**Kick-off: inline vacuum reflow soldering oven**

Customers who build power electronics find gas bubbles (voids) under their large components. The joints run hot and fail. They need a single-lane oven that solders surface-mounted boards in a running line and draws the bubbles out while the solder is molten. We plan 40 ovens a year.

**Boards.** 100 to 250 mm wide and 100 to 330 mm long, with parts up to 25 mm tall on both faces. Only the outer 5 mm of the two long edges may be touched. The neighbouring machines hand over at 900 to 920 mm above the floor, keep the front edge fixed, and signal by the SMEMA standard.

**Process.** The solder melts at 217 °C and boards peak at 240 °C. Heavy boards need zones set at up to 300 °C. Heating to the peak must take at least 150 s, to spare the parts. The molten joints must see 1 kPa, reached within 12 s and held for up to 20 s. Voids must stay below 5% of a joint's area, and oxygen below 500 ppm. One board leaves every 30 s, below 100 °C.

**Site.** At most 7.0 m long and 1.75 m deep, with everything that stands out. Nothing may rise above 2.3 m, even with the oven open. At most 4,000 kg. Supplies are 480 V three-phase at 100 A, nitrogen at 0.5 MPa and up to 500 L/min, and water at 20 °C and up to 12 L/min. The exhaust ducts are 150 mm and come down from above at the rear.

**Upkeep.** Flux settles wherever its fumes go. One person must be able to reach it and clean it without lifting gear.

**Our shop.** We are sheet-metal and machine builders. Our laser takes sheet up to 1,500 mm wide, and we have no foundry.

The designer's answer:

**How long the hot part must be**

One board every 30 s, with 330 mm boards 75 mm apart, means an average of 405 / 30 = 13.5 mm/s. To heat for 150 s I need at least 2,025 mm of tunnel. I take two sections of 1,200 mm with three zones each. They cover 2,404 mm, which gives 178 s. Behind them come a 904 mm vacuum zone and a 1,200 mm cooling section with two zones. A 345 mm labyrinth at each end keeps air out.

Infrared heaters would be simpler, but tall parts shade small ones. I blow hot nitrogen instead. Every heating zone has a blower, a 4.5 kW heater and a plate with 195 nozzles of 6 mm, above and below the board. The nozzle field is 370 mm wide over its holes, so it covers a 250 mm board.

With one more heater over the chamber, that makes 13 × 4.5 kW. A 1.2 kW heater under the chamber brings the total to 59.7 kW, or 72 A at 480 V. A 10 kVA transformer for the motors and controls adds 12 A.

**A vacuum around molten joints**

The chamber must stand in the hot tunnel, because in a separate station the joints would freeze first. I consider a closed box with a gate at each end. That means two moving seals in flux-laden gas, and a box that can't be wiped out without a lid as well. So the lid itself opens: the board rides in over a shallow tub, and the lid comes down on one O-ring.

The cavity is 430 × 350 mm. Air presses on the lid with 0.1 N/mm² × 455 × 375 mm = 17 kN, which also holds it shut. Tub and lid are milled from 6061 plate and nickel plated, with ribs on the lid. Aluminium spreads the heat well, and the lid weighs 27 kg; the same shape in steel would weigh almost three times as much. The 7 mm cord lies in a 5.6 mm dovetail groove, so it is squeezed by 20% when metal meets metal.

A lift above the lid would hang in the cover that has to open for cleaning. I put it underneath, where it is cooler: a servo with a brake, a 16 × 5 ball screw, a yoke and four 25 mm rods. The lid rises 80 mm.

Heat needs room to move. At 250 °C the lid grows 1.2 mm on each side, so it floats on 16 mm necks in 19 mm holes. The tub stands on four pillars with 12 mm waists, which bend as it grows.

Chamber, pipe and filter hold about 36 L. A 65 m³/h pump moves 18 L/s, so 1 kPa takes 36 / 18 × ln 100 = 9 s. A 40 m³/h pump would need 15 s. The chamber's ports reach 335 mm below the tub, in stainless steel, to keep the clamped flanges' rubber rings cool.

**Carrying boards past a closed lid**

One chain through the whole oven would have to cross the O-ring. I use three conveyors, the middle one inside the chamber. Stainless chains with pins that reach 5 mm in carry the board's edges, its underside at 917 mm.

The front rails stay fixed. The rear ones move 150 mm on six lead screws, which chains link to one servo, so all three sections keep the same width. The drive shafts are hexagonal, and the rear sprockets slide along them.

The rails are 6061, cut from one extrusion and hard anodised. An oven takes 12.3 m, so a year takes about 490 m from a single die. Over the heated length they grow 2,404 mm × 23.6 × 10⁻⁶ × 330 K = 19 mm. I anchor the long rails next to the chamber and let them float in slots elsewhere, so the handover gap stays near 75 mm.

**Opening it, and getting the flux out**

The upper tunnel halves hang in hoods hinged at the rear. One hood would be 5.1 m long and carry everything at once, so I make three. Each has one self-locking 10 kN actuator with a lever of at least 193 mm, which gives 1.9 kN m. They open 30°.

The hood skins are folded from 2 mm steel, and each blank is about 1,630 mm the other way. The entry hood, 1,453 mm wide, fits our laser. The other two, at 2,108 and 1,563 mm, go to a plate shop; the alternative is a welded seam across a painted face.

Two collectors draw gas from the tunnel, settle the flux and return the gas. They stand on castors behind lift-off housings and plug onto duct stubs with O-rings, so one person rolls them out to drain them. Their cassettes lift out for washing.

**Making it**

The frame is welded box tube on eight M20 feet. Two bearers, 606 mm over their outer faces, carry the lower tunnel. The hood tubes have the same spacing, so all the tunnel halves hang by the same kind of slotted ears.

The tunnel walls are 2 and 3 mm 304 sheet, cut by laser, folded and welded round 50 mm of ceramic fibre. At 40 ovens a year, laser and brake suit nearly all the sheet work, because they need no tools of their own.

The blower wheels are the exception. There are 17 in an oven and 680 in a year, with curved blades, so we buy them as investment castings and finish the bore ourselves. Pump, valves, servos, actuators, heaters, chains and switchgear are bought.

Assembly goes from the bottom up: frame and feet, lift, lower tunnels, tub, conveyors, lid, vacuum line and collectors. Then come the electrical plates, gas set, hoods with their upper tunnels, and last the covers and panels.

**Against the memo**

- **Length:** met, 6,294 mm over the panel pulls.
- **Depth:** met, 1,584 mm. The keyboard tray stands out furthest, 311 mm in front of the base.
- **Height:** met. An open hood reaches 2.00 m and the taller signal tower 1.91 m. The open hood's rear corner passes 4 mm from the exhaust collars and pushes a 150 mm duct by 1 to 2 mm just above them, so the duct must be flexible there.
- **Mass:** 3,300 kg by estimate, or 412 kg a foot; to be weighed.
- **Board width, handover height and SMEMA signals:** met. The rear rails set 100 to 250 mm, boards ride at 917 mm, and two isolated SMEMA sockets are drawn.
- **Board length:** missed at the short end. A board under 160 mm needs a carrier to cross the 75 mm gaps. The outermost sprockets also sit 63 and 60 mm inside the oven's ends, so the gaps to the neighbouring machines may call for longer boards still. The rails' ends need driven rollers that leave under 50 mm open, half the shortest board; on fixed ledges it would lose the chains' grip and stop.
- **Board edges:** missed by 0.5 mm. The chains' plates stand 0.5 mm off each edge, so under a board that lies to one side the pins reach 5.5 mm in. They must be 0.5 mm shorter.
- **Tall parts:** met. At the upper idlers, the pins' heads lie only 10.7 mm below the board, so they must stay within its outer 5 mm. On shoulders of 16 mm they would reach 7.5 mm in; on the 12 mm ones that I use they reach 3.5 mm. Elsewhere the tightest places are 30.6 mm below the board, over the chamber's seal, and 31.4 mm above it, under the labyrinth baffles.
- **Heating time:** met, 178 s on average. However the chain stops for the chamber, 2,404 mm holds five pitches of 405 mm, or 5 × 30 = 150 s, and 379 mm more.
- **Zones at 300 °C:** to be tested. The zones are rated for 350 °C. Silicone lasts only to about 230 °C, so the gaskets on the hot trays' lips and under the chamber's roof are glass felt. Felt is porous, so oxygen must be tested with it. The duct stubs' FKM rings last only to about 200 °C but meet gas from the heating zones, so they must become FFKM. The aluminium rails span up to 2,238 mm between guide bars and lose strength at that heat, so they may sag with time. Their creep must be worked out, and may call for another guide bar. The chamber is limited to 250 °C, which is enough for a 240 °C peak.
- **1 kPa within 12 s:** 9 s by calculation, without losses in the pipe and filter. To be tested, with the four shaft seals in the tub's walls.
- **One board every 30 s:** missed with the full 20 s hold. Pumping and holding take 29 s, which leaves too little for the lid, the refill and the transfer. Recipes at full speed need a shorter hold until the pump is doubled and a nitrogen tank speeds up the refill: 30 − 20 − 9 / 2 = 5.5 s would be left for the rest, still to be timed. Through its 200 L/min flow meter the refill of 22 L takes 6.6 s alone, and in 2 s it would draw 660 L/min, more than the site's 500.
- **Voids, oxygen, nitrogen use and exit temperature:** to be tested.
- **Electrical supply:** met, 72 + 12 = 84 A, or 88 A with the doubled pump. Its further 4.8 A at 400 V are 4 A at 480 V, and need a larger transformer.
- **Water:** met, 10 L/min, which 6 kW in the two coolers warms by 9 K.
- **Cleaning:** met for the collectors, and for the upper tunnel and the lower nozzle plates once the hoods have props. These plates are 430 mm wide and lie 6 mm under rails that stand only 250 mm apart, so in one piece they would come out only after a rail. I split every nozzle plate lengthwise, beside the middle row of nozzles: strips of 228 and 202 mm pass between the chains' pins, which are 250 − 2 × 5 = 240 mm apart. Missed for the chamber: it can be wiped only through the 80 mm gap under the raised lid, and anything more means lifting off the lid with its brackets, 31 kg. The lift needs a longer stroke for cleaning, to be worked out. The raised lid already stands 3 mm under its heater, so the rest of that stroke needs an open hood, and a held button that frees the lift alone. Otherwise the hoods' switches cut all five servos' torque, so the lid is raised and the rails are set before a hood opens. Before hands go under the lid, a prop must carry it, to be worked out with the stroke. The vacuum line's filter must be unscrewed, unclamped and drawn forward before its insert can lift past the front band. The 1.7 m pipe ahead of that filter will gather flux too, and has to be unclamped at both ends to be brushed out. The welded transfer duct behind the second collector bends twice and needs a joint that opens for the brush.

The middle hood also carries the chamber's roof, so it has the least lifting margin. Whether 1.9 kN m lifts it isn't shown: its moment about the hinge must be summed up to 30°, and may call for a stronger actuator. I want it weighed before the first oven is closed up. One actuator holds each open hood over whoever cleans there, so each needs a locking prop that carries it alone, to be worked out. The model below still lacks these props, the shorter pins, the FFKM rings, the transfer duct's joint, the lift's longer stroke with its held button and the lid's prop, the driven rollers at the rails' ends, and the doubled pump with its transformer and nitrogen tank; they must be in before release.

design.py (build123d, millimetres) builds the pieces and their assembly, and ends with product, the parts list, where each made piece names the folder of its shop programs. Part 1 of 9:

FILE: design.py
"""Inline vacuum reflow soldering oven: six heating zones, a vacuum chamber and two cooling zones, on one lane."""

import math
from contextlib import nullcontext

from build123d import *
from build123d.topology import SkipClean


# The machine as a whole. x runs with the boards from the entry end, y from the front of the base to the rear.
LENGTH = 6286
DEPTH = 1270
DECK_Z = 900  # top of the blue band
SKIN = 1.5  # panels, housings and end covers
HEAVY_SKIN = 2  # hoods, bands and rear covers
SEAM = 2  # gap between neighbouring panels
LANE_Y = 720  # middle of the tunnel
BED_WIDE = 606  # over the two bearers and over a hood's two tubes

# Screws by thread: head diameter, head height, key
CAP_HEADS = {4: (7, 4, 3), 5: (8.5, 5, 4), 6: (10, 6, 5), 8: (13, 8, 6), 10: (16, 10, 8), 12: (18, 12, 10)}
BUTTON_HEADS = {4: (7.6, 2.2, 2.5), 5: (9.5, 2.75, 3), 6: (10.5, 3.3, 4)}
CLEAR = {4: 4.5, 5: 5.5, 6: 6.6, 8: 9, 10: 11, 12: 13.5, 16: 17.5, 20: 22}
PITCHES = {3: 0.5, 4: 0.7, 5: 0.8, 6: 1, 8: 1.25, 10: 1.5, 12: 1.75, 16: 2, 20: 2.5}
PIPE_THREADS = {"G1/4": (13.16, 1.337), "G3/8": (16.66, 1.337), "G1/2": (20.96, 1.814)}  # ISO 228: diameter, pitch
PRESS_FIT, BUSH_FIT = 0.02, 0.05  # of ball bearings, whose journals are k5; of bushes, which keep half of it in the hot rails
SEAL_GRIP = 0.97  # a hole in silicone, as a part of the rod that it closes round

# Materials and finishes
MILD, SHEET_STEEL, STAINLESS, ALUMINIUM = "mild steel S235", "steel DC01", "stainless steel 304", "aluminium 6061-T6"
FIBRE = ("ceramic fibre board", "white")
FELT, SILICONE = ("felt", "white"), ("silicone", "#b5482a rubber")  # needled glass felt; soft closed-cell sponge, 0.025 N/mm2 at 25%
IVORY, BLUE, GREY, DARK = "#d6d6ce paint", "#2f4da6 paint", "#9a9fa4 paint", "#2b2c30 paint"

# Frame: box sections as (wide, high, wall)
RAIL = (60, 100, 8)
POST = (60, 60, 5)
TOP_RAIL = (60, 80, 6)
BEARER = (50, 60, 8)
LEG = (50, 50, 5)
END_TIE = (20, 30)  # flat bar
DECK_ARM = (30, 50, 5)
SILL = (20, 30, 3)  # flat bar at the front, where the trolleys are screwed on
INSET = 25  # from the skin to the frame
FRAME_LENGTH = LENGTH - 2 * INSET
FRAME_Z = 115
RAIL_TOP = FRAME_Z + RAIL[1]
TOP_RAIL_Z = DECK_Z - HEAVY_SKIN - TOP_RAIL[1] / 2
POST_TOP = TOP_RAIL_Z - TOP_RAIL[1] / 2
FRONT_Y = INSET + RAIL[0] / 2
REAR_Y = DEPTH - HEAVY_SKIN - RAIL[0] / 2
POST_XS = (55, 844, 1866, 2703, 3540, 4191, 5213, LENGTH - 55)  # behind the seams of the front panels
FOOT_XS = (125, 2350, 3700, LENGTH - 125)
FOOT_PAD = 20
BEARER_TOP = 627
BEARER_Z = BEARER_TOP - BEARER[1] / 2
BEARER_YS = (LANE_Y - (BED_WIDE - BEARER[0]) / 2, LANE_Y + (BED_WIDE - BEARER[0]) / 2)
TIE_Z, TIED_POST_XS = 535, (POST_XS[1], POST_XS[3], POST_XS[5], POST_XS[6])
END_TIE_Z = 702  # underside
HINGE_BEAM_Z = 1220
UPPER_POST_XS = (610, 2033, 4147, LENGTH - 610)
FLOOR, FLOOR_LENGTH = 4, 2078
DECK_PLATE = (1710, 143, 405)  # length, front edge, rear edge
DECK_ARM_PITCH, DECK_ARM_END, DECK_SCREW_Y = 1250, 320, 275

# Lower panels and housings: they lift off pegs on the posts
PANEL_Z = (150, 815)
PANEL_DEEP = 20
PANEL_RETURN = 14
PEG_SEAT = INSET - PANEL_DEEP
PEG = ((9, 0), (9, PEG_SEAT), (3, PEG_SEAT), (3, PEG_SEAT + 11), (1.5, PEG_SEAT + 15))  # radius and height
PEG_ZS = (260, 660)  # locked panels hang on both rows, the others on the lower one and on magnets
LOCKED_BAYS = (0, 4)
PEG_INSET, PEG_HOLE, MAGNET_INSET = 8.5, 6.4, 15
MAGNET, MAGNET_Z = (20, 40), 770
PULL = (110, 50)  # bezel of a recessed pull
PULL_CUT = (98, 38)
LOCK_Z = 773
SERVICE_PULL_XS, SERVICE_PULL_Z, SERVICE_LOCK_X = (104, 768), 719, 513
SWITCH_HOLE = (182, 770, 36)  # x, z, diameter
METER_X, METER_Z, METER_WINDOW = 451, 542, (142, 335)
METER_ZS = tuple(687 - 35.5 * k for k in range(8))
METER_OFFSET, OXYGEN_Z, METER_FOOT_PITCH = -8, 404, 110
METER_FACE, METER_CUT = (70, 20), (64, 16)
LIFT_PULL_PITCH, LIFT_PULL_Z = 450, 755
END_PANEL_TOP = 696
END_PULLS = ((211, 603, 0), (82, 428, 90))  # y, z, turn
HOUSING_Z = (148, 809)
HOUSING_CHAMFER = 20
HOUSING_RETURN = 30
FLUX_HOUSING_OUT, CONTROL_HOUSING_OUT = 185, 240  # how far they stand out from the base
HOUSING_AWAY = 700  # taken off and set down, to let a trolley out
FLUX_PULL_PITCH, CONTROL_PULL_PITCH, PUMP_PULL_XS, HOUSING_PULL_Z = 744, 556, (-300, 375), 710
VENT, VENT_PITCH, VENT_TOP = (50, 5.5), (62, 20), 770
FLUX_VENTS = (16, 22, 7)  # columns, rows on the front, rows on the top
CONTROL_VENT, CONTROL_VENT_PITCH, CONTROL_FIELD_PITCH = (46, 5.5), 60, 494
CONTROL_VENT_ZS = tuple(776 - 22 * k for k in range(7)) + tuple(408 - 19 * k for k in range(5))
FAN_Z, FAN_PITCH, FAN_GRILLE = 365, 105, 116
PUMP_VENT_XS, PUMP_VENT_ZS = (-425, -355), tuple(660 - 20 * k for k in range(24))
PLUG_AT, PLUG_D = (-317, 454), 22  # in the pump housing
BRUSH_AT, BRUSH = (26, -78), (248, 44, 15)  # cable brush on the first housing

# Blue band
BAND_SPANS = ((2, 1399), (1400, 4190), (4192, LENGTH - 2))
BAND_SECTION = ((141, 0), (9, 0), (0, -12), (0, -56), (8, -80))  # y, and z from the deck
LONG_BEND = 5  # inside radius of the bands and cable trays
BAND_SCREW_XS = ((620, 1350), (1450, 2795, 4100), (4240, 5666))
BUTTON_XS, BUTTON_Y, BUTTON_CUT = (131, 182), 66, (15, 13)
BLANK_AT, BLANK, BLANK_PITCH = (283, 58), (96, 36), 80
END_BAND_SCREW_YS = (250, 1040)
MOUTH = (540, 900, 852, 1028)  # the boards' way through the ends: y from, y to, z from, z to

# Rear panels
REAR_PANELS, REAR_PANEL_WIDTH, REAR_PANEL_TOP = 4, 1568, 857
REAR_SCREW_PITCH, REAR_SCREW_ZS = 1300, (180, 838)
SUPPLY_WINDOW, SUPPLY_ASIDE, SUPPLY_Z = (160, 80), 500, 265  # each panel has a window for supply lines, aside from its middle
SUPPLY_PLATE, SUPPLY_Y = (180, 100, 10), 1220

# Hoods
COVER_LENGTH = 573  # the low cover at each end
HOOD_SPANS = ((COVER_LENGTH + SEAM, 2028), (2038, 4146), (4148, LENGTH - COVER_LENGTH - SEAM))
HOOD_NAMES = ("Entry", "Middle", "Exit")
HOOD_TOP, HOOD_BACK, HOOD_BACK_EDGE = 1503, 1060, 1365
HOOD_FOOT, HOOD_FACE_Y, HOOD_CREASES = (25, 902), -5, (958, 1037)
HOOD_SLOPE = 22  # of the front, from upright
HOOD_RADII = (65, 36)  # inside, at the front and rear of the top
HOOD_BROW_Y = HOOD_FACE_Y + (HOOD_TOP - HOOD_CREASES[1]) * math.tan(math.radians(HOOD_SLOPE))
HATCH_SPAN = (66, 360)  # up the slope from the crease
TALL_HATCH_Z = 978
HATCH_DEEP = 23
HATCH_PULL_UP, HATCH_LOCK_UP = 313, 315
HATCH_VENT_UPS = tuple(270 - 18 * k for k in range(11))
HATCH_VENT, HATCH_VENT_PITCH = (52, 5.5), 78
# Hatches: width, middles of the vent fields, columns in a field, pitch of the pulls
HATCH_KINDS = {"Entry": (1158, (-272, 272), 6, 786), "Tall": (514, (0,), 5, 394), "Wide": (1222, (-278, 278), 6, 806)}
HATCHES = ((0, "Entry", 1304), (1, "Tall", 2418), (1, "Wide", 3392), (2, "Wide", 4890))  # hood, kind, x
HINGE = (REAR_Y, 1410)  # y, z
HOOD_OPENS = 30
RIB, RIB_INSET, RIB_EYE = 8, 230, 28
SLING_HOLE, SLING_PITCH, SLING_Z = 32, 480, 1445  # two in each rib, by which a hood is craned
HOOD_TUBE, HOOD_TUBE_Z = (40, 60, 6), 1300
HOOD_WEB = ((490, 15), (120, 90))  # half length and height, at its ends and at its crown
HOOD_TUBE_YS = (LANE_Y - (BED_WIDE - HOOD_TUBE[0]) / 2, LANE_Y + (BED_WIDE - HOOD_TUBE[0]) / 2)
JACK_FOOT, JACK_HEAD = (1232, 937), (1062, 1300)  # the actuator's pins
JACK_CLEVIS, HINGE_CLEVIS = (35, 15, 32), (10, 15, 40)  # gap, cheek, width
CLEVIS_THROAT = 14  # from the head's circle to the floor between the jaws
LEDGE, SHORT_LEDGE = 1100, 480

# Rear covers and exhaust
REAR_COVER_TOP = 1360
COVER_SCREW_Z, COVER_SCREW_INSET = 878, 150
COLLAR_D, COLLAR_TOP, COLLAR_Y = 145, 1550, 1190
COLLAR_XS = (1915, 4040, 5590)

# End covers
COVER_TOP, COVER_NOSE = 1086, 48
COVER_FRONT, COVER_CREASE, COVER_FOOT = 118, 961, 137
COVER_TAB_YS = (375, 1065)
COVER_TAB, COVER_TAB_Z, COVER_TAB_PITCH = 5, 916, 50
FIN = (990, 1085, 40, 485, 1360)  # front, rear, x of the toe, x of the shoulder, top
FIN_BACK = (25, 1112, 534, 1391)  # the taller plate behind it: x and z of toe and shoulder
STOP_AT, STOP_GUARD = (231, 212), (66, 38, 3)
TOWER_AT, TOWER_FLANGE, TOWER_PCD, TOWER_SCREWS = (522, 515), 6, 54, 3
TOWER_FOOT, TOWER_POLE, TOWER_NUT, TOWER_CAP = (76, 18), (18, 10), (26, 16), 12  # diameter and height; outside and bore; across flats and height; height
TOWER_D, TOWER_SEGMENT, TOWER_HEADS = 40, 30, {"Entry": 720, "Exit": 620}  # heads: height of the lowest lamp above the cover
SENSOR_X, SENSOR_SCREW_YS = 77, (545, 585)
SENSOR_Y, SENSOR_Z = 630, 990
SENSOR_NUT = (17, 4)  # M12 x 1: across flats, thickness
OILER_X, OILER_YS, OILER_PITCH = 472, (610, 757, 904), 44

# Operator station
CONSOLE = (789, 1900)
CONSOLE_SECTION = ((0, 898), (-30, 938), (-118, 938), (-118, 890), (-46, 826), (0, 826))
CONSOLE_WINDOWS = ((808, 1095), (1285, 1404), (1594, 1881))
CONSOLE_SCREW_XS, CONSOLE_SCREW_Z = (850, 1040, 1649, 1839), 864
TRACK = (804, 1885, -118, -63, 944, 1044)  # x, y and z, from and to
TRACK_WINDOW, TRACK_WALL, TRACK_SHIM = (1222, 1468, 952, 1022), 5, TRACK[4] - CONSOLE_SECTION[1][1]
TRACK_STOP_XS, TRACK_BOLT_XS = (838, 1851), (1250, 1439)
TRACK_Y = (TRACK[2] + TRACK[3]) / 2
TRACK_TIE = (1290, TRACK_Y - 6)  # between two holes for the tie of the monitor's cable
TRACK_END = ((10, TRACK[2] - TRACK_Y), (10, TRACK[3] - TRACK_Y), (0, TRACK[3] - TRACK_Y, 8), (0, TRACK[2] - TRACK_Y, 8))
SADDLE_X, SADDLE = 1076, (240, 50, 24)
SADDLE_BOLT_PITCH, SADDLE_TONGUE = 180, TRACK_WALL + 0.2
MAST_Y, MAST_TOP, MAST_HOLE = -112, 1470, (10, 1191, 52)
TRAY, TRAY_SHEET, TRAY_Z, TRAY_TILT = (444, 200, 20), 3, 1112, 5
MONITOR, MONITOR_AT = (562, 328, 38), (1124, 1400)
KEYBOARD, KEYBOARD_AT, MOUSE_AT = (285, 135, 7), (-62, -85), (150, -110)

# Tunnel. Depths are taken from the nozzle plate's face, away from the board.
TUNNEL_XS = (1432, 2636, 4748)  # middles of the two heating sections and the cooling section
TUNNEL_LONG, LINER, LAGGING, END_PLATE = 1200, 2, 50, 3
TUNNEL_BEND = 5  # inside radius of the trays and casings
HEATING_X, HEATING_LONG = sum(TUNNEL_XS[:2]) / 2, TUNNEL_XS[1] - TUNNEL_XS[0] + TUNNEL_LONG  # one lower half lies under both heating sections
TUNNEL_WIDE = BED_WIDE - 2 * END_PLATE
TUNNEL_INSIDE = TUNNEL_WIDE - 2 * LAGGING - 4 * LINER
UPPER_NOZZLE_Z, LOWER_NOZZLE_Z = 955, 830
UPPER_LIP_Z, LOWER_LIP_Z = 943, 937
GASKET = (20, 8)  # squeezed to 6, by less than a hood's weight
SECTION_GAP, SECTION_SEAL = 4, (5, 40, 40)  # the seal between two sections: thickness, its distance from the throat's edge, width of its bridge
WALL_SEAL, FLOOR_SEAL = 4, (430, 500, 3)
JAMB_GAP = 1
THROAT = 400  # width of the way through the end plates
HEATING_ZONES, COOLING_ZONES = (-400, 0, 400), (-245, 245)
BOX = (360, 430, 55)  # pressure box
BOX_LIP = 17
DRAWN_COLLAR = 1.6  # round an M4 thread in the liner's sheet
NOZZLE_D, NOZZLE_PITCH, NOZZLES = 6, 26, (13, 15)
NOZZLE_SCREW_PITCH, STRIP_GAP = 160, 0.4  # the screws lie within reach between the rails; between the two strips of a nozzle plate
RETURN_GAP, RETURN_WIDE = 34, 210  # the passage to the blower's eye
ROOF_OUTLET, ROOF_OUTLET_PITCH = 86, 300
BLOWER = (220, 410, 60)
BLOWER_EYE = 110
TRAY_DEEP = BOX[2] + RETURN_GAP + BLOWER[2]
TUNNEL_DEEP = TRAY_DEEP + LAGGING + 2 * LINER
WHEEL_D, WHEEL_HIGH, WHEEL_BLADES, WHEEL_GAP = 150, 46, 10, 7
WHEEL_BACK, WHEEL_HUB, WHEEL_BORE, WHEEL_SCREW_Z = 3, (30, 26), 14, -16
WHEEL_CONE, WHEEL_BOSS = 3, 4  # the back thickens toward the hub, through which it is fed
BLADE, BLADE_ROOT, BLADE_SWEEP = 2.4, 48, 18  # thickness, inner radius, degrees that its tip trails
SEAT_BORE, SEAT_D, SEAT_PCD = 160, 180, 170
SEAT_NECK, SEAT_FLANGE, SEAT_THREAD = 166, 18, 11
UNION_XS, PROBE_X, PORT_DEEP, PORT_PLATE = (-110, 110), 55, 28, 8
HEATER_PLUG, HEATER_PORT, ELEMENT_D, ELEMENT_PCD = 36, 37, 6.5, 24
HEATER_PITCH, HEATER_THREAD, PROBE_GLAND, PROBE_PITCH = 1.5, 11, 8, 1
EAR, EAR_ROOT, EAR_EYE = 36, 60, 21  # the end plates' folded ears: width, length of the fold, the screw from the end
FLUX_D, FLUX_Z, FLUX_PORT_PITCH, DUCT_PLAY = 60, 735, 400, 0.6
FLUX_XS = (1355, 4702)  # middles of the two flux collectors
LABYRINTH_LONG, LABYRINTH_WIDE, LABYRINTH_TOP = 345, 440, 1015
LABYRINTH_PITCH, LABYRINTH_GAP_Z = 105, 950
LABYRINTH_FLANGE = 25
LABYRINTH_XS = tuple(x + side * ((TUNNEL_LONG + LABYRINTH_LONG) / 2 + SECTION_GAP) for x, side in zip(TUNNEL_XS[::2], (-1, 1)))

# The zone round the vacuum chamber
CHAMBER_X, VACUUM_LONG = 3692, 904
VACUUM_ROOF_Z = 1215
VACUUM_HEATER_Z = 1138
VACUUM_FLUX_X = 4104
TUB_HEATER_Z = 784
EYE_PITCH, EYE_TOP = 630, 880  # the board sensors before and after the chamber

# Conveyors: entry (through the heating zones), chamber and exit
BOARD_Z = 917  # underside of a board, with 30 clear below and above it
BOARD = (330, 250, 1.6)  # the largest; one under 160 long needs a carrier to cross the 75 between two conveyors
BOARD_X, BOARD_OUT_X = 225, LENGTH + 130
WIDTH_STROKE = 150
SECTIONS = ("Entry", "Chamber", "Exit")
RAIL_SPANS = ((43, 3446), (3481, 3903), (3938, LENGTH - 40))
RAIL_EDGE_YS = (LANE_Y - 135, LANE_Y - 135 + BOARD[1])  # the board's edges at the fixed and the moving rail
RAIL_WEB, RAIL_ZS = (14, 26), (836, 926)  # the web, outward from the board's edge
CHAIN_PITCH, CHAIN_HIGH, CHAIN_PIN = 9.525, 9, 3.6  # ANSI 35
CHAIN_MIDDLE, CHAIN_WIDE, CHAIN_INSIDE, PIN_OUT = 6.5, 12, 5, 5
SPROCKET_TEETH, LINK_TEETH, SPROCKET_INSET = 10, 16, 20
SHAFT_Z, BAR_Z, BAR_ASIDE, BAR_D = 862, 868, -36, 16
DRIVE_XS = tuple(span[1] - SPROCKET_INSET for span in RAIL_SPANS)
SECTION_SCREW_XS = ((207, 2445, 3321), (CHAMBER_X,), (4072, 6100))  # whole links of chain apart, less 0.3 to 1 of slack
# The long rails are anchored next to the chamber and grow away from it, by up to 19 at 350 C. At the other screws they float: how far a screw may wander in a rail
FLOATS = {SECTION_SCREW_XS[0][0]: (-2, 20), SECTION_SCREW_XS[0][1]: (-2, 8), SECTION_SCREW_XS[2][1]: (-6, 2)}
SLIDER_PLATE, FLOAT_RADIUS = (-24, 50, -18, 22), 6
SECTION_BAR_XS = tuple((CHAMBER_X - 110, CHAMBER_X + 110) if k == 1 else tuple(x + BAR_ASIDE for x in xs) for k, xs in enumerate(SECTION_SCREW_XS))
SCREW_XS, BAR_XS = sum(SECTION_SCREW_XS, ()), SECTION_BAR_XS[0] + SECTION_BAR_XS[2]
SERVO_XS = SCREW_XS[:1] + DRIVE_XS
WIDTH_LEAD, NUT_FLANGE, NUT_SCREW_PITCH = 4, 8, 33
GUIDE_BUSH = (10, 35)  # from and to, outward from the board's edge
SHAFT_HEX, HEX_RELIEF = 13, (12.8, 8)  # the cutters run out in the relief
HEX_SPAN = tuple(y + side * (RAIL_WEB[1] + 12) - LANE_Y for y, side in zip(RAIL_EDGE_YS, (-1, 1)))
JOURNALS, BEARING_SEATS = {"Large": 17, "Small": 12}, {"Large": 35 - PRESS_FIT, "Small": 28 - PRESS_FIT}
ROLLER_SEAT, TOOTH_WIDE, TOOTH_TIP, TOOTH_FLANK = 2.6, 4.2, 2, 30
IDLER_BORE, IDLER_LONG = 8, 11.6  # short, to keep the pins' heads under the board's outer 5
SPROCKET_JOURNAL, SPROCKET_BUSH, SPROCKET_TAIL = 19.96, 24, 10
NUT_SEAT, GUIDE_SEAT, SCREW_WAY, COLLAR_WIDE = 24.2, 22, 14, 12
TAKE_UP, TAKE_UP_TRAVEL = (16, 14), 5  # the sprung block that carries each chain's first idler
TAKE_UP_SPRING = {"wire": 1.2, "outer": 8, "active_coils": 14, "free_length": 39, "fitted_length": 30}  # 37 to 57 N
SPRING_SEAT = 8.5
DRIP_XS, DRIP_Y, DRIP_THREAD = {0: 455, 2: 5830}, 7, (8, 1)  # by section; the chamber's chains run dry
SHAFT_FRONT, SCREW_REAR = 374, 1079
SHAFT_FLAT, SERVO_KEY = (4.5, 23), 5  # for the couplings: from the axis, and length; width
STAND, STAND_HALF, STAND_SCREW_PITCH, STAND_SHOULDER = 12, 50, 36, 2
BEARING_WIDTHS = {"Large": 10, "Small": 8}
STAND_HEAD, STAND_LEG = (-36, 32), 60
BRIDGE, BRIDGE_LEG_XS = (3266, 4100), (3320, 4036)  # one plate on each side carries the five shafts of the vacuum zone
MOTOR_BRACKET, MOTOR_SHEET, MOTOR_PCD = 76, 5, 70
LINK_YS = (1045, 1061)

# Vacuum chamber and its lift
CHAMBER, CHAMBER_WALL, CAVITY_RADIUS = (480, 400), 25, 20
CAVITY = (CHAMBER[0] - 2 * CHAMBER_WALL, CHAMBER[1] - 2 * CHAMBER_WALL)
TUB_Z, TUB_FLOOR_Z, SEAL_Z = 805, 830, 885
SEAL_CORD, SEAL_GROOVE = 7, (12.2, 5.6, 60)  # dovetail: floor, depth, angle; the cord is squeezed 20% when the lid meets the tub
LID_ROOM, LID_ROOF, LID_RIBS, LID_RIB = 90, 15, 50, 10
LID_CELLS = (5, 4)  # the air presses with 17 kN: 16 MPa in the ribs, 15 MPa in the tub's floor, and the lid sags 0.07
LID_STROKE = 80
LID_EYE_DEEP = 16  # two M8 holes for eye bolts: the lid weighs 27 kg
BAR_BLOCK_YS, BAR_BLOCK_PITCH = (LANE_Y - 168, LANE_Y + 168), 170
ROD_PITCH, ROD_D, ROD_TOP = (160, 450), 25, 1000
BRACKET_SCREW_PITCH, BRACKET_SCREW_Z = 102, 970
LID_BRACKET = (240, 45, 65, 10)  # length, legs and wall of its angle
ROD_STUD, PILLAR_STUD, END_THREAD = (12, 20), (10, 15), 22
ROD_NECK, ROD_WAY = (16, LID_BRACKET[3] + 0.3), 19  # the lid floats on the rods' necks: it seats flat, and grows by 1.2 a side at 250 C
PILLAR_PITCH, PILLAR_D, PILLAR_HOLE = (190, 200), 25, 16
PILLAR_WAIST = (12, 40, 6)  # diameter, and what is left for foot and head: the hot tub bends each by 0.7, to 140 MPa
LIFT_PLATE, LIFT_BOLT_PITCH = (240, 20), 200
LIFT_PLATE_TOP = BEARER_TOP - BEARER[1]
ROD_BUSH = (33, 52, 42, 8)  # body and flange: diameter, length
YOKE, YOKE_TOP = 25, LIFT_PLATE_TOP - LIFT_PLATE[1] - ROD_BUSH[3] - LID_STROKE
TIE_PITCH, TIE_D = (160, 140), 20
DRIVE_PLATE, DRIVE_PLATE_Z = (190, 170, 15), 381
SCREW_SHOULDER_Z = DRIVE_PLATE_Z + 19
PUMP_PORT_X, SMALL_PORTS, PORT_FACE_Z = 165, ((-165, -70), (-165, 70)), 470
PORT_SIZES = {40: (60, 48), 16: (35, 24)}  # by flange: body and thread
PORT_PITCH, PORT_STUD, PORT_NECK, PORT_SEAL = 1.5, 16, 22, (3, 4, 2.3)  # the seal: cord, and width and depth of its recess
LIFT_SENSOR_X, LIFT_SENSOR_BAR = -66, (30, 6)

# Vacuum line. Chamber, line and filter hold 36 litres, which the pump takes to 1 kPa in 9 s
KF_SIZES = {16: (15, 8.6, 10, 8), 40: (27.5, 20.6, 22.25, 20)}  # ISO 2861: radii of rim, recess, tube and bore
KF_GAP, KF_STUB, KF40_ELBOW = 3.9, 52, 65
PUMP_X, PUMP_Y, PUMP_Z = 5915, 215, 228
FILTER_D, FILTER_TOP, FILTER_REACH, FILTER_FOOT_PITCH, FILTER_PCD = 170, 740, 133, 160, 205
PUMP_HOSE, LINE_HOSE = 250, 500
LINE_PIPE, PIPE_STAY, VENT_NOZZLE = (45, 2.5), 8, (12, 30)
FILTER_WALL, FILTER_FLANGE, FILTER_PLATE, FILTER_GROOVE = 3, 12, 8, (174, 187, 3.8)
FILTER_PORT = 44.5
EXHAUST_HOSE, EXHAUST_TAIL, EXHAUST_BORE, EXHAUST_SLEEVE = (40, 32), 110, 25, (44, 36)
FILTER_X = PUMP_X - KF40_ELBOW - PUMP_HOSE - 2 * KF_GAP - FILTER_REACH

# Trolleys behind the housings
TROLLEY_DECK, TROLLEY_YS = (350, 4, 28), (-162, 330)  # width, sheet, depth of the flanges
SMALL_CASTOR, LARGE_CASTOR = (40, 18, 56), (75, 26, 95)  # wheel, tread, height
CASTOR_PITCH, CASTOR_YS, CASTOR_STEM = 290, (-135, 295), 12
UPRIGHT, UPRIGHT_PITCH = (40, 40, 3), 300
GUIDE_GAP, GUIDE, GUIDE_YS = 490, 8, (-135, 300)
COLLECTOR, COLLECTOR_Z, COLLECTOR_Y = (540, 310, 550), 230, 20
COLLECTOR_RIM, COLLECTOR_PLATE, COLLECTOR_FLOOR, COLLECTOR_GASKET = (20, 6), 4, 8, (3, 2.2)  # the gasket free and squeezed
BAFFLE_XS, BAFFLE_GAP = (-135, 0, 157), 90  # the last one has the blower's eye
FLUX_BLOWER_Z, DRAIN_AT = 130, (70, -110)
CASSETTE, CASSETTE_SLOT = (124, 302, 135), (80, 6)  # width, depth, pitch of its shelves
SOCKET, SOCKET_GROOVE = (70, 40), (64.8, 20, 4.15)
FLUX_DUCT_YS, TRANSFER_Y = (183, 473), 300
PC_X, COMPUTER_HIGH, PC_CRADLE, PC_CASTORS = 2072, 332, (154, 190, 364), ((-56, 56), (-165, -25))
PUMP_DECK, PUMP_DECK_YS, PUMP_UPRIGHT_PITCH = (380, 8), (-160, 330), 160
PUMP_APRON = (-45, 185, 45, 138)  # x from the pump's middle, and z
DOCK_PITCH = 90

# Nitrogen and water
LANCE = (10, 1)
INLET_D, INLET_NOSE, INLET_BORES, INLET_COLLAR = 22, 12, (7, 8), (30, 5)
INLET_OUT, INLET_LONG, INLET_Z = 30, 88, 720
INLET_SHOULDER = INLET_OUT + LINER + LAGGING
HOSE_BORE, GAS_PORT = 8, (7, 1)  # of the 12 mm hoses; M7 for push-in fittings
INLET_XS, SAMPLE_X = (1232, 2034, 2836, 3440, 4380), 3170  # five feed the tunnel; the oxygen analyser draws through the last
JET_D, JET_PITCH, JETS = 2, 45, 9
CURTAIN_Z, CURTAIN_Y, CURTAIN_FOOT, CURTAIN_BEND = 990, 445, 880, 30
MANIFOLD, MANIFOLD_ZS, GALLERY = (50, 30), (360, 705), 11.8
METER_PORT_PITCH, METER_BACK, GAS_INLET_Z, PILOT_ZS = 40, 53, 421, (403, 386)
GALLERY_X, GALLERY_Y = METER_X + METER_OFFSET - METER_PORT_PITCH / 2, LANE_Y - (BED_WIDE + MANIFOLD[1]) / 2
GALLERY_INSET, MANIFOLD_SCREW_X, MANIFOLD_SCREW_PITCH = 20, -21, 32
GAS_VALVE_LONG, REGULATOR_LONG = 60, 70

# Electrical bay, behind the two control housings
GEAR_BAYS = (2, 3)  # control, power
GEAR_PLATE, GEAR_Y, GEAR_TOP = (760, 4), 107, 770  # width and sheet, its face, its upper edge
GEAR_FOOT_PITCH, GEAR_EAR_PITCH, GEAR_EAR = 730, 500, 50
HAT_RAIL, HAT_RAIL_ZS, HAT_SCREW_PITCH = (700, 35, 7.5), (680, 405, 300), 660  # EN 60715
DUCT, DUCT_Z, DUCT_SLOT, DUCT_PITCH = (45, 65), 520, 17, 25
GEAR_WINDOW_XS, GEAR_WINDOW_ZS, GEAR_WINDOW_HIGH = ((-345, 15), (35, 345)), (563, 250), 44  # the cables come through from behind
GEAR_GAP = 8
TRANSFORMER, TRANSFORMER_AT, TRANSFORMER_FEET, TRANSFORMER_PAD = (420, 170, 370), (2410, 1115), (350, 140), 10
# Rail-mounted units: width, height, depth, terminals along each edge
GEAR = {
    "Main breaker": (76, 130, 120, 3), "Main contactor": (70, 140, 152, 3), "Branch breaker": (54, 85, 68, 3), "Drive breaker": (54, 85, 68, 3), "Pump starter": (45, 100, 95, 6),
    "Heater relay": (45, 100, 110, 6), "Inverter": (140, 184, 158, 16), "Servo drive": (40, 168, 170, 7),
    "Controller": (130, 100, 75, 20), "Signal module": (70, 100, 75, 18), "Probe module": (70, 100, 75, 8), "Safety relay": (45, 100, 90, 12),
    "Overheat limiter": (45, 100, 90, 6), "Power supply": (110, 125, 150, 10), "Backup battery": (85, 125, 130, 6),
    "Power terminals": (240, 60, 50, 20), "Signal terminals": (442, 50, 42, 85),
}
FEED_MOUTHS = ((18, 22), (6, 22), (-6, 22), (-18, 22))  # in the right end of the distribution block: three phases and earth
GEAR_ROWS = (  # by plate and rail, from the left
    (
        ["Servo drive"] * 5 + ["Inverter"] * 2 + ["Drive breaker"] * 2,
        ["Controller", "Signal module", "Probe module", "Probe module", "Safety relay", "Overheat limiter", "Power supply", "Backup battery"],
        ["Signal terminals"],
    ),
    (["Heater relay"] * 13, ["Heater relay", "Pump starter"] + ["Branch breaker"] * 6 + ["Main contactor", "Main breaker"], ["Power terminals"]),
)
INTERFACE, INTERFACE_X, CARRIER_HIGH, CARRIER_RIB_YS = (200, 72, 1.6), 2500, 14, (-23, 22.5)  # the made circuit board, on the control plate's lowest rail
SUPPLY_GLAND, SUPPLY_CABLE_D, GLAND_THREAD, GLAND_HIGH = (36, 2), 26, 12, 42
SUPPLY_TIE = Pos(3150, 740) * Rot(Z=-50)  # where the supply cable is tied to the floor
SMEMA_THREAD, SMEMA_ASIDE, SMEMA_BACK = (25, 1.5), 50, 22
EARTH_X, HOOD_EARTH_ASIDE, LUG = 3200, 25, 1  # the earth screws: behind the front base rail; from where a hood's cables cross; a ring lug's thickness
GUARD_Y, GUARD_Z, GUARD_GAP, GUARD_LONG, GUARD_RIBS = 1110, 1352, 2, 55, (1, 0, 0)  # each hood's switch, under one of its ribs
GUARD_PLATE, GUARD_FACE_Z = 6, HINGE[1] - RIB_EYE - GUARD_GAP
BAY_GUARD_ASIDE, BAY_GUARD_Y = 21, -3  # each control housing's switch: beside the outer post, under the housing's top
BAY_GUARD_FACE_Z, BAY_GUARD_CLIP_Z = HOUSING_Z[1] - SKIN - GUARD_GAP, 610  # its cable is clipped behind the post
START_Y = 24  # the computer's button, behind the service panel's grommet
MONITOR_WAY, CONSOLE_WAY, CONSOLE_WAY_X = 12.5, 22, 1480  # holes for the monitor's cable

# Cable ways
CABLE_TRAY, CABLE_TRAY_XS, CABLE_FLOOR = (2398, 140, 25), (1950, 4350), 490  # along the front legs: length, width, lip; middles; floor
CABLE_TRAY_Y = LANE_Y - (BED_WIDE + CABLE_TRAY[1]) / 2
LANES = {"signal": -43, "power": 0, "hose": 43}  # across a tray or ladder
TIE_SLOT, TIE_BRIDGE, TIE_SLOT_PITCH = (20, 5), 16, 100
LADDER, LADDER_XS, LADDER_TOP, LADDER_BEND = (130, 4), (1970, 2800, 4330), 1250, 20  # one for each hood: down from the hinge beam, and forward under the tunnel
LADDER_Y, LADDER_Z = REAR_Y - TOP_RAIL[0] / 2 - LADDER[1], CABLE_FLOOR + CABLE_TRAY[2]
LADDER_TIE_ZS, LADDER_TIE_YS = (1100, 720), (1060, 560)
CABLE_STAY, EXHAUST_STAY_Z, SERVO_STAY_XS = (80, 40, 4), 1000, (520, 5750)
SIGNAL_STAY_X, HOOD_TIE_ASIDE = 2200, 80  # behind the control plate; from a zone's middle
HOOD_CROSSINGS = (200, -200, 0)  # where the cables cross each hood's tunnel, from its middle
SERVO_SOCKET, LIFT_SOCKET = (0, -39, -160), (0, -39, -45)  # M17, for power and encoder in one cable

# Bought: electric linear actuator 24 V, 10000 N, 5 mm/s, stroke 200
ACTUATOR_RET = 400  # pin to pin, drawn in; with the stroke added when out
ACTUATOR_PIN = 12.2  # pin holes
ACTUATOR_LUG = 32  # rear eye's width and thickness
ACTUATOR_SLOT = 0  # slot across both eyes for a flat tab, 0 in solid eyes that go inside a fork
ACTUATOR_ROD = 30  # rod diameter, also the front eye's thickness
ACTUATOR_TUBE = 50  # tube diameter
ACTUATOR_MOTOR = 60  # motor diameter
ACTUATOR_OFF = 60  # tube's axis to motor's axis
ACTUATOR_CAN = 115  # motor length above the gearbox
ACTUATOR_GEAR = 55  # gearbox height

# Bought: cam lock 19 x 25, cam 40, 2 keys, keyed alike
LOCK_D = 19  # barrel's thread
LOCK_FLAT = 16  # barrel across its two flats
LOCK_L = 25  # barrel length under the head
LOCK_HEAD = 23  # head diameter
LOCK_HEADH = 2.5  # head height
LOCK_PLUG = 13  # plug diameter
LOCK_AF = 22  # nut across flats
LOCK_NUT = 3  # nut thickness
LOCK_DOOR = 2  # door thickness that the nut is drawn for
LOCK_CAM = 40  # cam length from the plug's axis
LOCK_CAMW = 16  # cam width
LOCK_CAMT = 2  # cam thickness
LOCK_OFFSET = 0  # cam's tip stands back from its root by; turned over, it stands forward
LOCK_SCREW = 8  # cam screw's head, across flats
LOCK_KEYW = 7.5  # key blade width
LOCK_KEYL = 16  # key blade length in the plug

# Bought: emergency stop button 22 mm, 30 mm head, twist release, 2 NC
STOP_D = 22  # threaded body in the hole
STOP_COLLAR = 29.5  # collar diameter
STOP_COLLAR_H = 11  # collar height
STOP_HEAD = 30  # mushroom head diameter
STOP_HEAD_H = 19  # head height
STOP_RISE = 39  # head's top above the panel, without a key
STOP_TRAVEL = 5  # travel to the latch
STOP_KEY_D = 0  # lock barrel in the head, 0 for twist release
STOP_PANEL = 2  # panel thickness that it is drawn for
STOP_MAX_PANEL = 5  # thickest panel
STOP_NUT = 29  # fixing ring diameter
STOP_NUT_H = 6  # fixing ring height
STOP_DEEP = 47  # depth behind the panel's front, without solder tabs
STOP_BLOCK_W = 10  # width of one contact block
STOP_BLOCK_L = 38  # length of the contact blocks
STOP_BLOCKS = 2  # contact blocks side by side
STOP_SCREW = 5.5  # head of a terminal screw, turned from behind (0: solder tabs)
STOP_TERM_W = 0  # solder tab's width (0: screw terminals)
STOP_TERM_T = 0  # solder tab's thickness
STOP_TERM_L = 0  # solder tab's length

# Bought: ball screw and nut 16 x 5, thread 160 long, 13.5 kN
BALL_SCREW_D0 = 16  # screw diameter
BALL_SCREW_LT = 160  # threaded length; cut to order, up to about 60 x D0
BALL_SCREW_ND = 28  # nut body diameter, g6
BALL_SCREW_NL = 50  # nut length
BALL_SCREW_FD = 48  # flange diameter
BALL_SCREW_FT = 10  # flange thickness
BALL_SCREW_FLAT = 40  # width over the flange's flats
BALL_SCREW_PCD = 38  # bolt circle
BALL_SCREW_HOLE = 5.5  # screw hole
BALL_SCREW_ANGLES = [0, 45, 135, 180, 225, 315]  # where the screw holes lie; the flats face along y
BALL_SCREW_OIL = 5  # oil hole in the flange's flat, M6 x 1; 0 is none
BALL_SCREW_NUTZ = 34  # where the nut is drawn
BALL_SCREW_J = 12  # journal for the fixed bearing, h6; its end is threaded for the lock nut
BALL_SCREW_JL = 36  # length of that journal and its thread
BALL_SCREW_JT = 14  # length of the thread
BALL_SCREW_JP = 1  # pitch of the thread
BALL_SCREW_B = 10  # drive end, h7, for a coupling or pulley
BALL_SCREW_BL = 15  # drive end length
BALL_SCREW_K = 10  # journal for the floating bearing, h6
BALL_SCREW_KL = 11  # its length
BALL_SCREW_KB = 8  # width of the floating bearing, from the shoulder to the circlip groove: 606, 608, 6000, 6002, 6004, 6205 or 6206 for K
BALL_SCREW_GD = 9.6  # circlip groove diameter
BALL_SCREW_GW = 1.1  # circlip groove width

# Bought: fixed screw support FK12, flange 54, pilot 36
SUPPORT_BORE = 12  # journal
SUPPORT_W = 44  # width of the block, or of the flange's square
SUPPORT_H = 54  # height of the block, or the flange's diameter
SUPPORT_AXIS = 0  # foot to axis; 0 on a flange
SUPPORT_L = 27  # housing length
SUPPORT_COVER = 0  # cover thickness
SUPPORT_PX = 44  # foot holes across, or bolt circle
SUPPORT_PZ = 0  # foot holes along the axis
SUPPORT_HOLE = 4.5  # screw hole
SUPPORT_PILOT = 36  # body diameter g6 of a flange; bearings' outside on a block
SUPPORT_SEAT = 17  # length of the pilot before the flange
SUPPORT_FT = 10  # flange thickness, or height of the block's ears
SUPPORT_TOP = 0  # width of the block above its ears
SUPPORT_INNER = 31  # length of inner rings and collars
SUPPORT_NUT, SUPPORT_NUT_SLOT = (22, 4), (3, 2)  # DIN 981 KM1: diameter and width; width and depth of its four slots

# Bought: AC servo motor 60 flange, 0.4 kW, 3000 rpm, brake
LIFT_MOTOR_SQ = 60  # flange square
LIFT_MOTOR_BOLTS = 70  # bolt circle, four holes at 45 degrees
LIFT_MOTOR_HOLE = 5.5  # clear hole
LIFT_MOTOR_N = 50  # spigot diameter h7
LIFT_MOTOR_T = 3  # spigot height
LIFT_MOTOR_LA = 7.5  # flange thickness
LIFT_MOTOR_D = 14  # shaft diameter h6
LIFT_MOTOR_E = 30  # shaft length from the flange's face
LIFT_MOTOR_F = 5  # key width
LIFT_MOTOR_TAP = 5  # centre thread
LIFT_MOTOR_LB = 136  # length behind the flange's face
LIFT_MOTOR_ENC = 56  # encoder cover, width

# Bought: shaft circlip DIN 471 20 x 1.2, groove 19 x 1.3
CLIP_T = 1.2  # ring thickness
CLIP_LUG = 4  # height of the lugs, across the ring
CLIP_B = 2.6  # ring's width opposite the gap
CLIP_HOLE = 2  # plier holes
CLIP_WIDE = 4  # width of a lug, along the ring
CLIP_GROOVE = 19  # groove diameter
CLIP_GAP = 3.6  # gap between the lugs, fitted

# Bought: rotary vane pump 65 m3/h, KF40, 2200 W
PUMP_L = 750  # length
PUMP_W = 250  # width
PUMP_H = 385  # floor to the inlet's face
PUMP_INLET = -270  # x of the inlet
PUMP_EXHAUST = -193  # x of the exhaust
PUMP_FX = 375  # feet, apart along x
PUMP_FY = 175  # feet, apart across
PUMP_FOOT = 14  # thickness of the foot
PUMP_BOX = 224  # width over the oil box's ribs
PUMP_MOTOR = 212  # diameter over the motor's fins

# Bought: vacuum angle valves, by flange: axis to each face, body diameter, overall height
ANGLE_VALVES = {40: (65, 64, 205), 16: (40, 33, 133)}
PILOT_VALVE = (30, 22, 46)


# ---------------------------------------------------------------- Features

CUT = Mode.SUBTRACT
HERE = Location()
RIGHT, LEFT, REAR, FRONT, UP, DOWN = (1, 0, 0), (-1, 0, 0), (0, 1, 0), (0, -1, 0), (0, 0, 1), (0, 0, -1)


def aim(on, way):
    """A direction of the place `on`, in the frame that holds it."""
    return tuple(round(v, 6) + 0.0 for v in (on * Pos(*way)).position - on.position)


def at(x, y, z, way=UP, side=None):
    """A place whose z axis points along `way` and whose x axis points along `side`."""
    return Location(Plane((x, y, z), side or (REAR if abs(way[0]) == 1 else RIGHT), way))


def row(count, pitch, middle=0):
    return [middle + (k - (count - 1) / 2) * pitch for k in range(count)]


def grid(us, vs):
    return [(u, v) for u in us for v in vs]


def ring(d, count, start=45):
    turns = [math.radians(start + 360 * k / count) for k in range(count)]
    return [(d / 2 * math.cos(a), d / 2 * math.sin(a)) for a in turns]


def outline(*corners):
    """A face through corners (u, v) or (u, v, radius)."""
    ends, edges = [], []
    for k, corner in enumerate(corners):
        here, radius = Vector(*corner[:2]), corner[2] if len(corner) > 2 else 0
        back = (Vector(*corners[k - 1][:2]) - here).normalized()
        ahead = (Vector(*corners[(k + 1) % len(corners)][:2]) - here).normalized()
        half = math.radians(back.get_angle(ahead)) / 2
        reach = radius / math.tan(half)
        ends.append((here + back * reach, here + ahead * reach))
        if radius:
            crown = here + (back + ahead).normalized() * (radius / math.sin(half) - radius)
            edges.append(Edge.make_three_point_arc(ends[-1][0], crown, ends[-1][1]))
    edges += [Edge.make_line(a[1], b[0]) for a, b in zip(ends, ends[1:] + ends[:1]) if (a[1] - b[0]).length > 1e-6]
    face = Face(Wire(edges))
    return face if face.normal_at().Z > 0 else -face


def rect(u0, u1, v0, v1, radius=0):
    return outline((u0, v0, radius), (u1, v0, radius), (u1, v1, radius), (u0, v1, radius))


def pad(wide, high, u=0, v=0, radius=0):
    return rect(u - wide / 2, u + wide / 2, v - high / 2, v + high / 2, radius)


def slots(long, wide, centres):
    with BuildSketch(mode=Mode.PRIVATE) as slot:
        SlotOverall(long, wide)
    return [Pos(*centre) * slot.sketch.face() for centre in centres]


def folded(t, *corners):
    """The section of a folded sheet. The corners follow one face, with the metal on their left; a third number is an inside radius other than t."""
    spots = [Vector(*c[:2]) for c in corners]
    runs = [(b - a).normalized() for a, b in zip(spots, spots[1:])]
    lefts = [Vector(-r.Y, r.X) for r in runs]
    near, far = [], []
    for k, spot in enumerate(spots):
        a, b = lefts[max(k - 1, 0)], lefts[min(k, len(lefts) - 1)]
        other, turn = spot + (a + b) * (t / (1 + a.dot(b))), a.cross(b).Z
        inside = corners[k][2] if len(corners[k]) > 2 else t
        radii = (0, 0) if abs(turn) < 1e-9 else (inside + t, inside) if turn > 0 else (inside, inside + t)
        near.append((spot.X, spot.Y, radii[0]))
        far.append((other.X, other.Y, radii[1]))
    return outline(*near, *far[::-1])


def prism(axis, a, b, sketch, mode=Mode.ADD, on=HERE):
    """Extrudes a sketch from a to b along an axis. The sketch lies in (y, z) for x, in (x, z) for y and in (x, y) for z."""
    plane, way = {"x": (Plane.YZ.offset(a), RIGHT), "y": (Plane.XZ.offset(-a), REAR), "z": (Plane.XY.offset(a), UP)}[axis]
    faces = sketch if isinstance(sketch, list) else sketch.faces()
    spot = on * plane.location
    with SkipClean() if len(faces) > 30 else nullcontext():  # a field of vents leaves no faces to merge
        extrude([spot * face for face in faces], amount=b - a, dir=aim(on, way), clean=len(faces) < 8, mode=mode)


def block(x0, x1, y0, y1, z0, z1, mode=Mode.ADD):
    prism("z", z0, z1, rect(x0, x1, y0, y1), mode)


def boss(axis, a, b, d, centres=((0, 0),), mode=Mode.ADD, on=HERE):
    prism(axis, a, b, [Pos(*centre) * Face(Wire.make_circle(d / 2)) for centre in centres], mode, on)


def drill(axis, a, b, d, centres=((0, 0),), on=HERE):
    boss(axis, a, b, d, centres, CUT, on)


def turned(*corners, mode=Mode.ADD):
    """Revolves the half section through corners (radius, z) about z."""
    revolve(Plane.XZ.location * outline(*corners), Axis.Z, mode=mode)


def hexagon(across_flats):
    return outline(*ring(across_flats / math.cos(math.pi / 6), 6, 0))


def cooling_fins(a, b, root, tip, count):
    """Fins from a to b along z, round a motor's frame."""
    prism("z", a, b, [Rot(Z=360 * (k + 0.5) / count) * rect(root, tip, -1.5, 1.5) for k in range(count)])


def box_tube(axis, a, b, wide, high, wall):
    prism(axis, a, b, pad(wide, high, radius=wall))
    prism(axis, a, b, pad(wide - 2 * wall, high - 2 * wall), CUT)


def sawn_box(axis, length, section):
    with BuildPart() as tube:
        box_tube(axis, 0, length, *section)
    return tube.part


def sawn_pipe(d, wall, length, start=0, end=0):
    """A round tube along z. start, end: 1 or -1 mitres that end at 45 degrees, longer on the +x or the -x side."""
    with BuildPart() as tube:
        boss("z", -d, length + d, d)
        drill("z", -d, length + d, d - 2 * wall)
        prism("y", -d, d, outline((-d, start * d), (d, -start * d), (d, length + end * d), (-d, length - end * d)), Mode.INTERSECT)
    return tube.part


def other_hand(part):
    with BuildPart() as piece:
        add(part)
        mirror(about=Plane.YZ, mode=Mode.REPLACE)
    return piece.part


# ---------------------------------------------------------------- Parts list

PIECES = {}


def made(name, material, finish, **more):
    """Enters the piece that the function below builds in the parts list."""
    PIECES[name] = {"folder": name.lower().replace(" ", "_"), "material": material, "finish": finish, **more}
    return lambda function: function


def bought(name, sold_as, material=None, finish=None, grams=None, **more):
    known = {"material": material, "finish": finish, "grams": grams}
    PIECES[name] = {"bought": sold_as, **{key: value for key, value in known.items() if value}, **more}
    return lambda function: function


def thread(male, d, pitch, start, end):
    return {"male": male, "d": d, "pitch": pitch, "from": list(start), "to": list(end)}


# ---------------------------------------------------------------- Standard parts


def make_cap_screw(d, length):
    head, high, key = CAP_HEADS[d]
    with BuildPart() as screw:
        turned((0, -length), (d / 2 - 0.5, -length), (d / 2, 0.5 - length), (d / 2, 0), (head / 2, 0), (head / 2, 0.9 * high), (head / 2 - 0.1 * high, high), (0, high))
        prism("z", 0.45 * high, high, hexagon(key), CUT)
    return screw.part


def make_button_screw(d, length):
    head, high, key = BUTTON_HEADS[d]
    with BuildPart() as screw:
        turned((0, -length), (d / 2 - 0.5, -length), (d / 2, 0.5 - length), (d / 2, 0), (head / 2, 0), (head / 2, 0.15 * high), (0.38 * head, 0.75 * high, high), (0.2 * head, high), (0, high))
        prism("z", 0.4 * high, high, hexagon(key), CUT)
    return screw.part


def make_set_screw(d, length):
    with BuildPart() as screw:
        turned((0, -length), (d / 2 - 0.7, -length), (d / 2, 0.7 - length), (d / 2, 0), (0, 0))
        prism("z", -0.4 * length, 0, hexagon(d / 2), CUT)
    return screw.part


def hexagon_nut(d, across_flats, high):
    with BuildPart() as nut:
        prism("z", 0, high, hexagon(across_flats))
        drill("z", 0, high, d)
    return nut.part


def sleeve(bore, outside, long):
    with BuildPart() as piece:
        boss("z", 0, long, outside)
        drill("z", 0, long, bore)
    return piece.part


def o_ring(bore, cord):
    with BuildPart() as seal:
        Torus((bore + cord) / 2, cord / 2)
    return seal.part


def stud_end(d, z, long, pitch):
    """Corners of a thread that stands on a shoulder at z, with its relief and chamfer."""
    root, relief = d / 2 - 0.75 * pitch, 2 * pitch
    return (root, z), (root, z + relief), (d / 2, z + relief), (d / 2, z + long - 0.75 * pitch), (root, z + long)


def shoulder_screw(d, long, screw, tip, head, high):
    """ISO 7379."""
    with BuildPart() as piece:
        turned((0, -long - tip), (screw / 2, -long - tip), (screw / 2, -long), (d / 2 - 0.02, -long), (d / 2 - 0.02, 0), (head / 2, 0), (head / 2, high), (0, high))
        prism("z", high / 2, high, hexagon(d / 2), CUT)
    return piece.part


# ---------------------------------------------------------------- Bought units


ACTUATOR = "self-locking actuator with built-in motor, adjustable limit switches and flying lead, 24 V, 10 kN, 5 mm/s, stroke 200"

@bought("Actuator housing", ACTUATOR, "aluminium and steel", "aluminium", 3215)
def make_actuator_housing():
    low = ACTUATOR_LUG / 2 + 4  # gearbox's underside
    top = ACTUATOR_RET - ACTUATOR_ROD / 2 - ACTUATOR_PIN / 2 - 4
    with BuildPart() as housing:
        with BuildSketch(Plane.XY.offset(low)):
            with Locations((-ACTUATOR_OFF / 2, 0)):
                SlotCenterToCenter(ACTUATOR_OFF, ACTUATOR_MOTOR + 6)
        extrude(amount=ACTUATOR_GEAR)
        fillet(housing.edges().group_by(Axis.Z)[0] + housing.edges().group_by(Axis.Z)[-1], 2.5)
        with BuildSketch(Plane.XY.offset(low + ACTUATOR_GEAR * 0.6)):
            with Locations((-ACTUATOR_OFF / 2, 0)):
                SlotCenterToCenter(ACTUATOR_OFF, ACTUATOR_MOTOR + 7)
                SlotCenterToCenter(ACTUATOR_OFF, ACTUATOR_MOTOR + 5, mode=Mode.SUBTRACT)
        extrude(amount=0.6, mode=Mode.SUBTRACT)  # gearbox joint
        with Locations((0, 0, low / 2 + 1)):
            Box(ACTUATOR_LUG, ACTUATOR_LUG, low + 2)
        with Locations(Location((0, 0, 0), (90, 0, 0))):
            Cylinder(ACTUATOR_LUG / 2, ACTUATOR_LUG)
            Cylinder(ACTUATOR_PIN / 2, 2 * ACTUATOR_LUG, mode=Mode.SUBTRACT)
        if ACTUATOR_SLOT:
            with Locations((0, 0, -2)):
                Box(2 * ACTUATOR_LUG, ACTUATOR_SLOT, ACTUATOR_LUG, mode=Mode.SUBTRACT)
        with Locations((-ACTUATOR_OFF * 0.9, 0, low - 5)):
            Cylinder(5, 12)  # cable gland
        boss("z", low + ACTUATOR_GEAR, low + ACTUATOR_GEAR + ACTUATOR_CAN, ACTUATOR_MOTOR - 4, [(-ACTUATOR_OFF, 0)])  # motor
        with Locations((0, 0, (low + ACTUATOR_GEAR + top) / 2)):
            Cylinder(ACTUATOR_TUBE / 2, top - low - ACTUATOR_GEAR)
        with Locations((0, 0, top - 7)):
            Cylinder(ACTUATOR_TUBE / 2 + 1.5, 14)  # end cap with the wiper
        with Locations((0, 0, low + ACTUATOR_GEAR - 2)):
            Cylinder(ACTUATOR_ROD / 2 + 0.15, ACTUATOR_RET, align=(Align.CENTER, Align.CENTER, Align.MIN), mode=Mode.SUBTRACT)
    return housing.part


@bought("Actuator rod", ACTUATOR, "stainless steel", "chrome", 1285)
def make_actuator_rod():
    with BuildPart() as rod:
        with Locations((0, 0, ACTUATOR_RET + ACTUATOR_ROD / 2)):
            Cylinder(ACTUATOR_ROD / 2, ACTUATOR_RET + ACTUATOR_ROD / 2 - ACTUATOR_LUG / 2 - 4 - ACTUATOR_GEAR, align=(Align.CENTER, Align.CENTER, Align.MAX))
        chamfer(rod.edges().group_by(Axis.Z)[-1], 2)
        with Locations(Location((0, 0, ACTUATOR_RET), (90, 0, 0))):
            Cylinder(ACTUATOR_PIN / 2, 2 * ACTUATOR_ROD, mode=Mode.SUBTRACT)
        if ACTUATOR_SLOT:
            with Locations((0, 0, ACTUATOR_RET + 2)):
                Box(2 * ACTUATOR_ROD, ACTUATOR_SLOT, ACTUATOR_ROD, mode=Mode.SUBTRACT)
    return rod.part


@bought("Lock barrel", "cam lock 19 x 25, cam 40, 2 keys, keyed alike", "zinc die-cast", "chrome", 24.8, threads=[thread(True, 19, 1, (0, 0, 0), (0, 0, -25))])
def make_lock_barrel():
    with BuildPart() as barrel:
        Cylinder(LOCK_D / 2, LOCK_L, align=(Align.CENTER, Align.CENTER, Align.MAX))
        Box(LOCK_D, LOCK_FLAT, 2 * LOCK_L, mode=Mode.INTERSECT)
        Cylinder(LOCK_HEAD / 2, LOCK_HEADH, align=(Align.CENTER, Align.CENTER, Align.MIN))
        chamfer(barrel.edges().group_by(Axis.Z)[-1], 0.4 * LOCK_HEADH)
        Cylinder(LOCK_PLUG / 2 + 0.05, 3 * LOCK_L, mode=Mode.SUBTRACT)
    return barrel.part


@bought("Lock plug", "cam lock 19 x 25, cam 40, 2 keys, keyed alike", "zinc die-cast, with a zinc steel cam", "zinc steel", 30.4)
def make_lock_plug():
    root = -LOCK_L - 0.2  # the cam's near side
    with BuildPart() as plug:
        with Locations((0, 0, LOCK_HEADH)):
            Cylinder(LOCK_PLUG / 2, LOCK_HEADH + LOCK_L + 0.2, align=(Align.CENTER, Align.CENTER, Align.MAX))
            Box(2.3, LOCK_KEYW + 0.3, 2 * LOCK_KEYL + 1, mode=Mode.SUBTRACT)  # keyway
        with BuildSketch(Plane.XY.offset(root - LOCK_CAMT)):
            Circle(LOCK_CAMW / 2)
            Rectangle(LOCK_CAMW / 2 + 4, LOCK_CAMW, align=(Align.MIN, Align.CENTER))
        extrude(amount=LOCK_CAMT)
        with Locations((LOCK_CAMW / 2 + 2, 0, root)):  # the step of an offset cam
            Box(LOCK_CAMT, LOCK_CAMW, LOCK_OFFSET + LOCK_CAMT, align=(Align.MIN, Align.CENTER, Align.MAX))
        with Locations((LOCK_CAMW / 2 + 2, 0, root - LOCK_OFFSET)):
            Box(LOCK_CAM - LOCK_CAMW / 2 - 2, LOCK_CAMW, LOCK_CAMT, align=(Align.MIN, Align.CENTER, Align.MAX))
        fillet(plug.edges().filter_by(Axis.Z).group_by(Axis.X)[-1], 3)
        with BuildSketch(Plane.XY.offset(root - 5.5)):
            RegularPolygon(LOCK_SCREW / 2, 6, major_radius=False)
        extrude(amount=5.5 - LOCK_CAMT)  # the cam's screw
    return plug.part
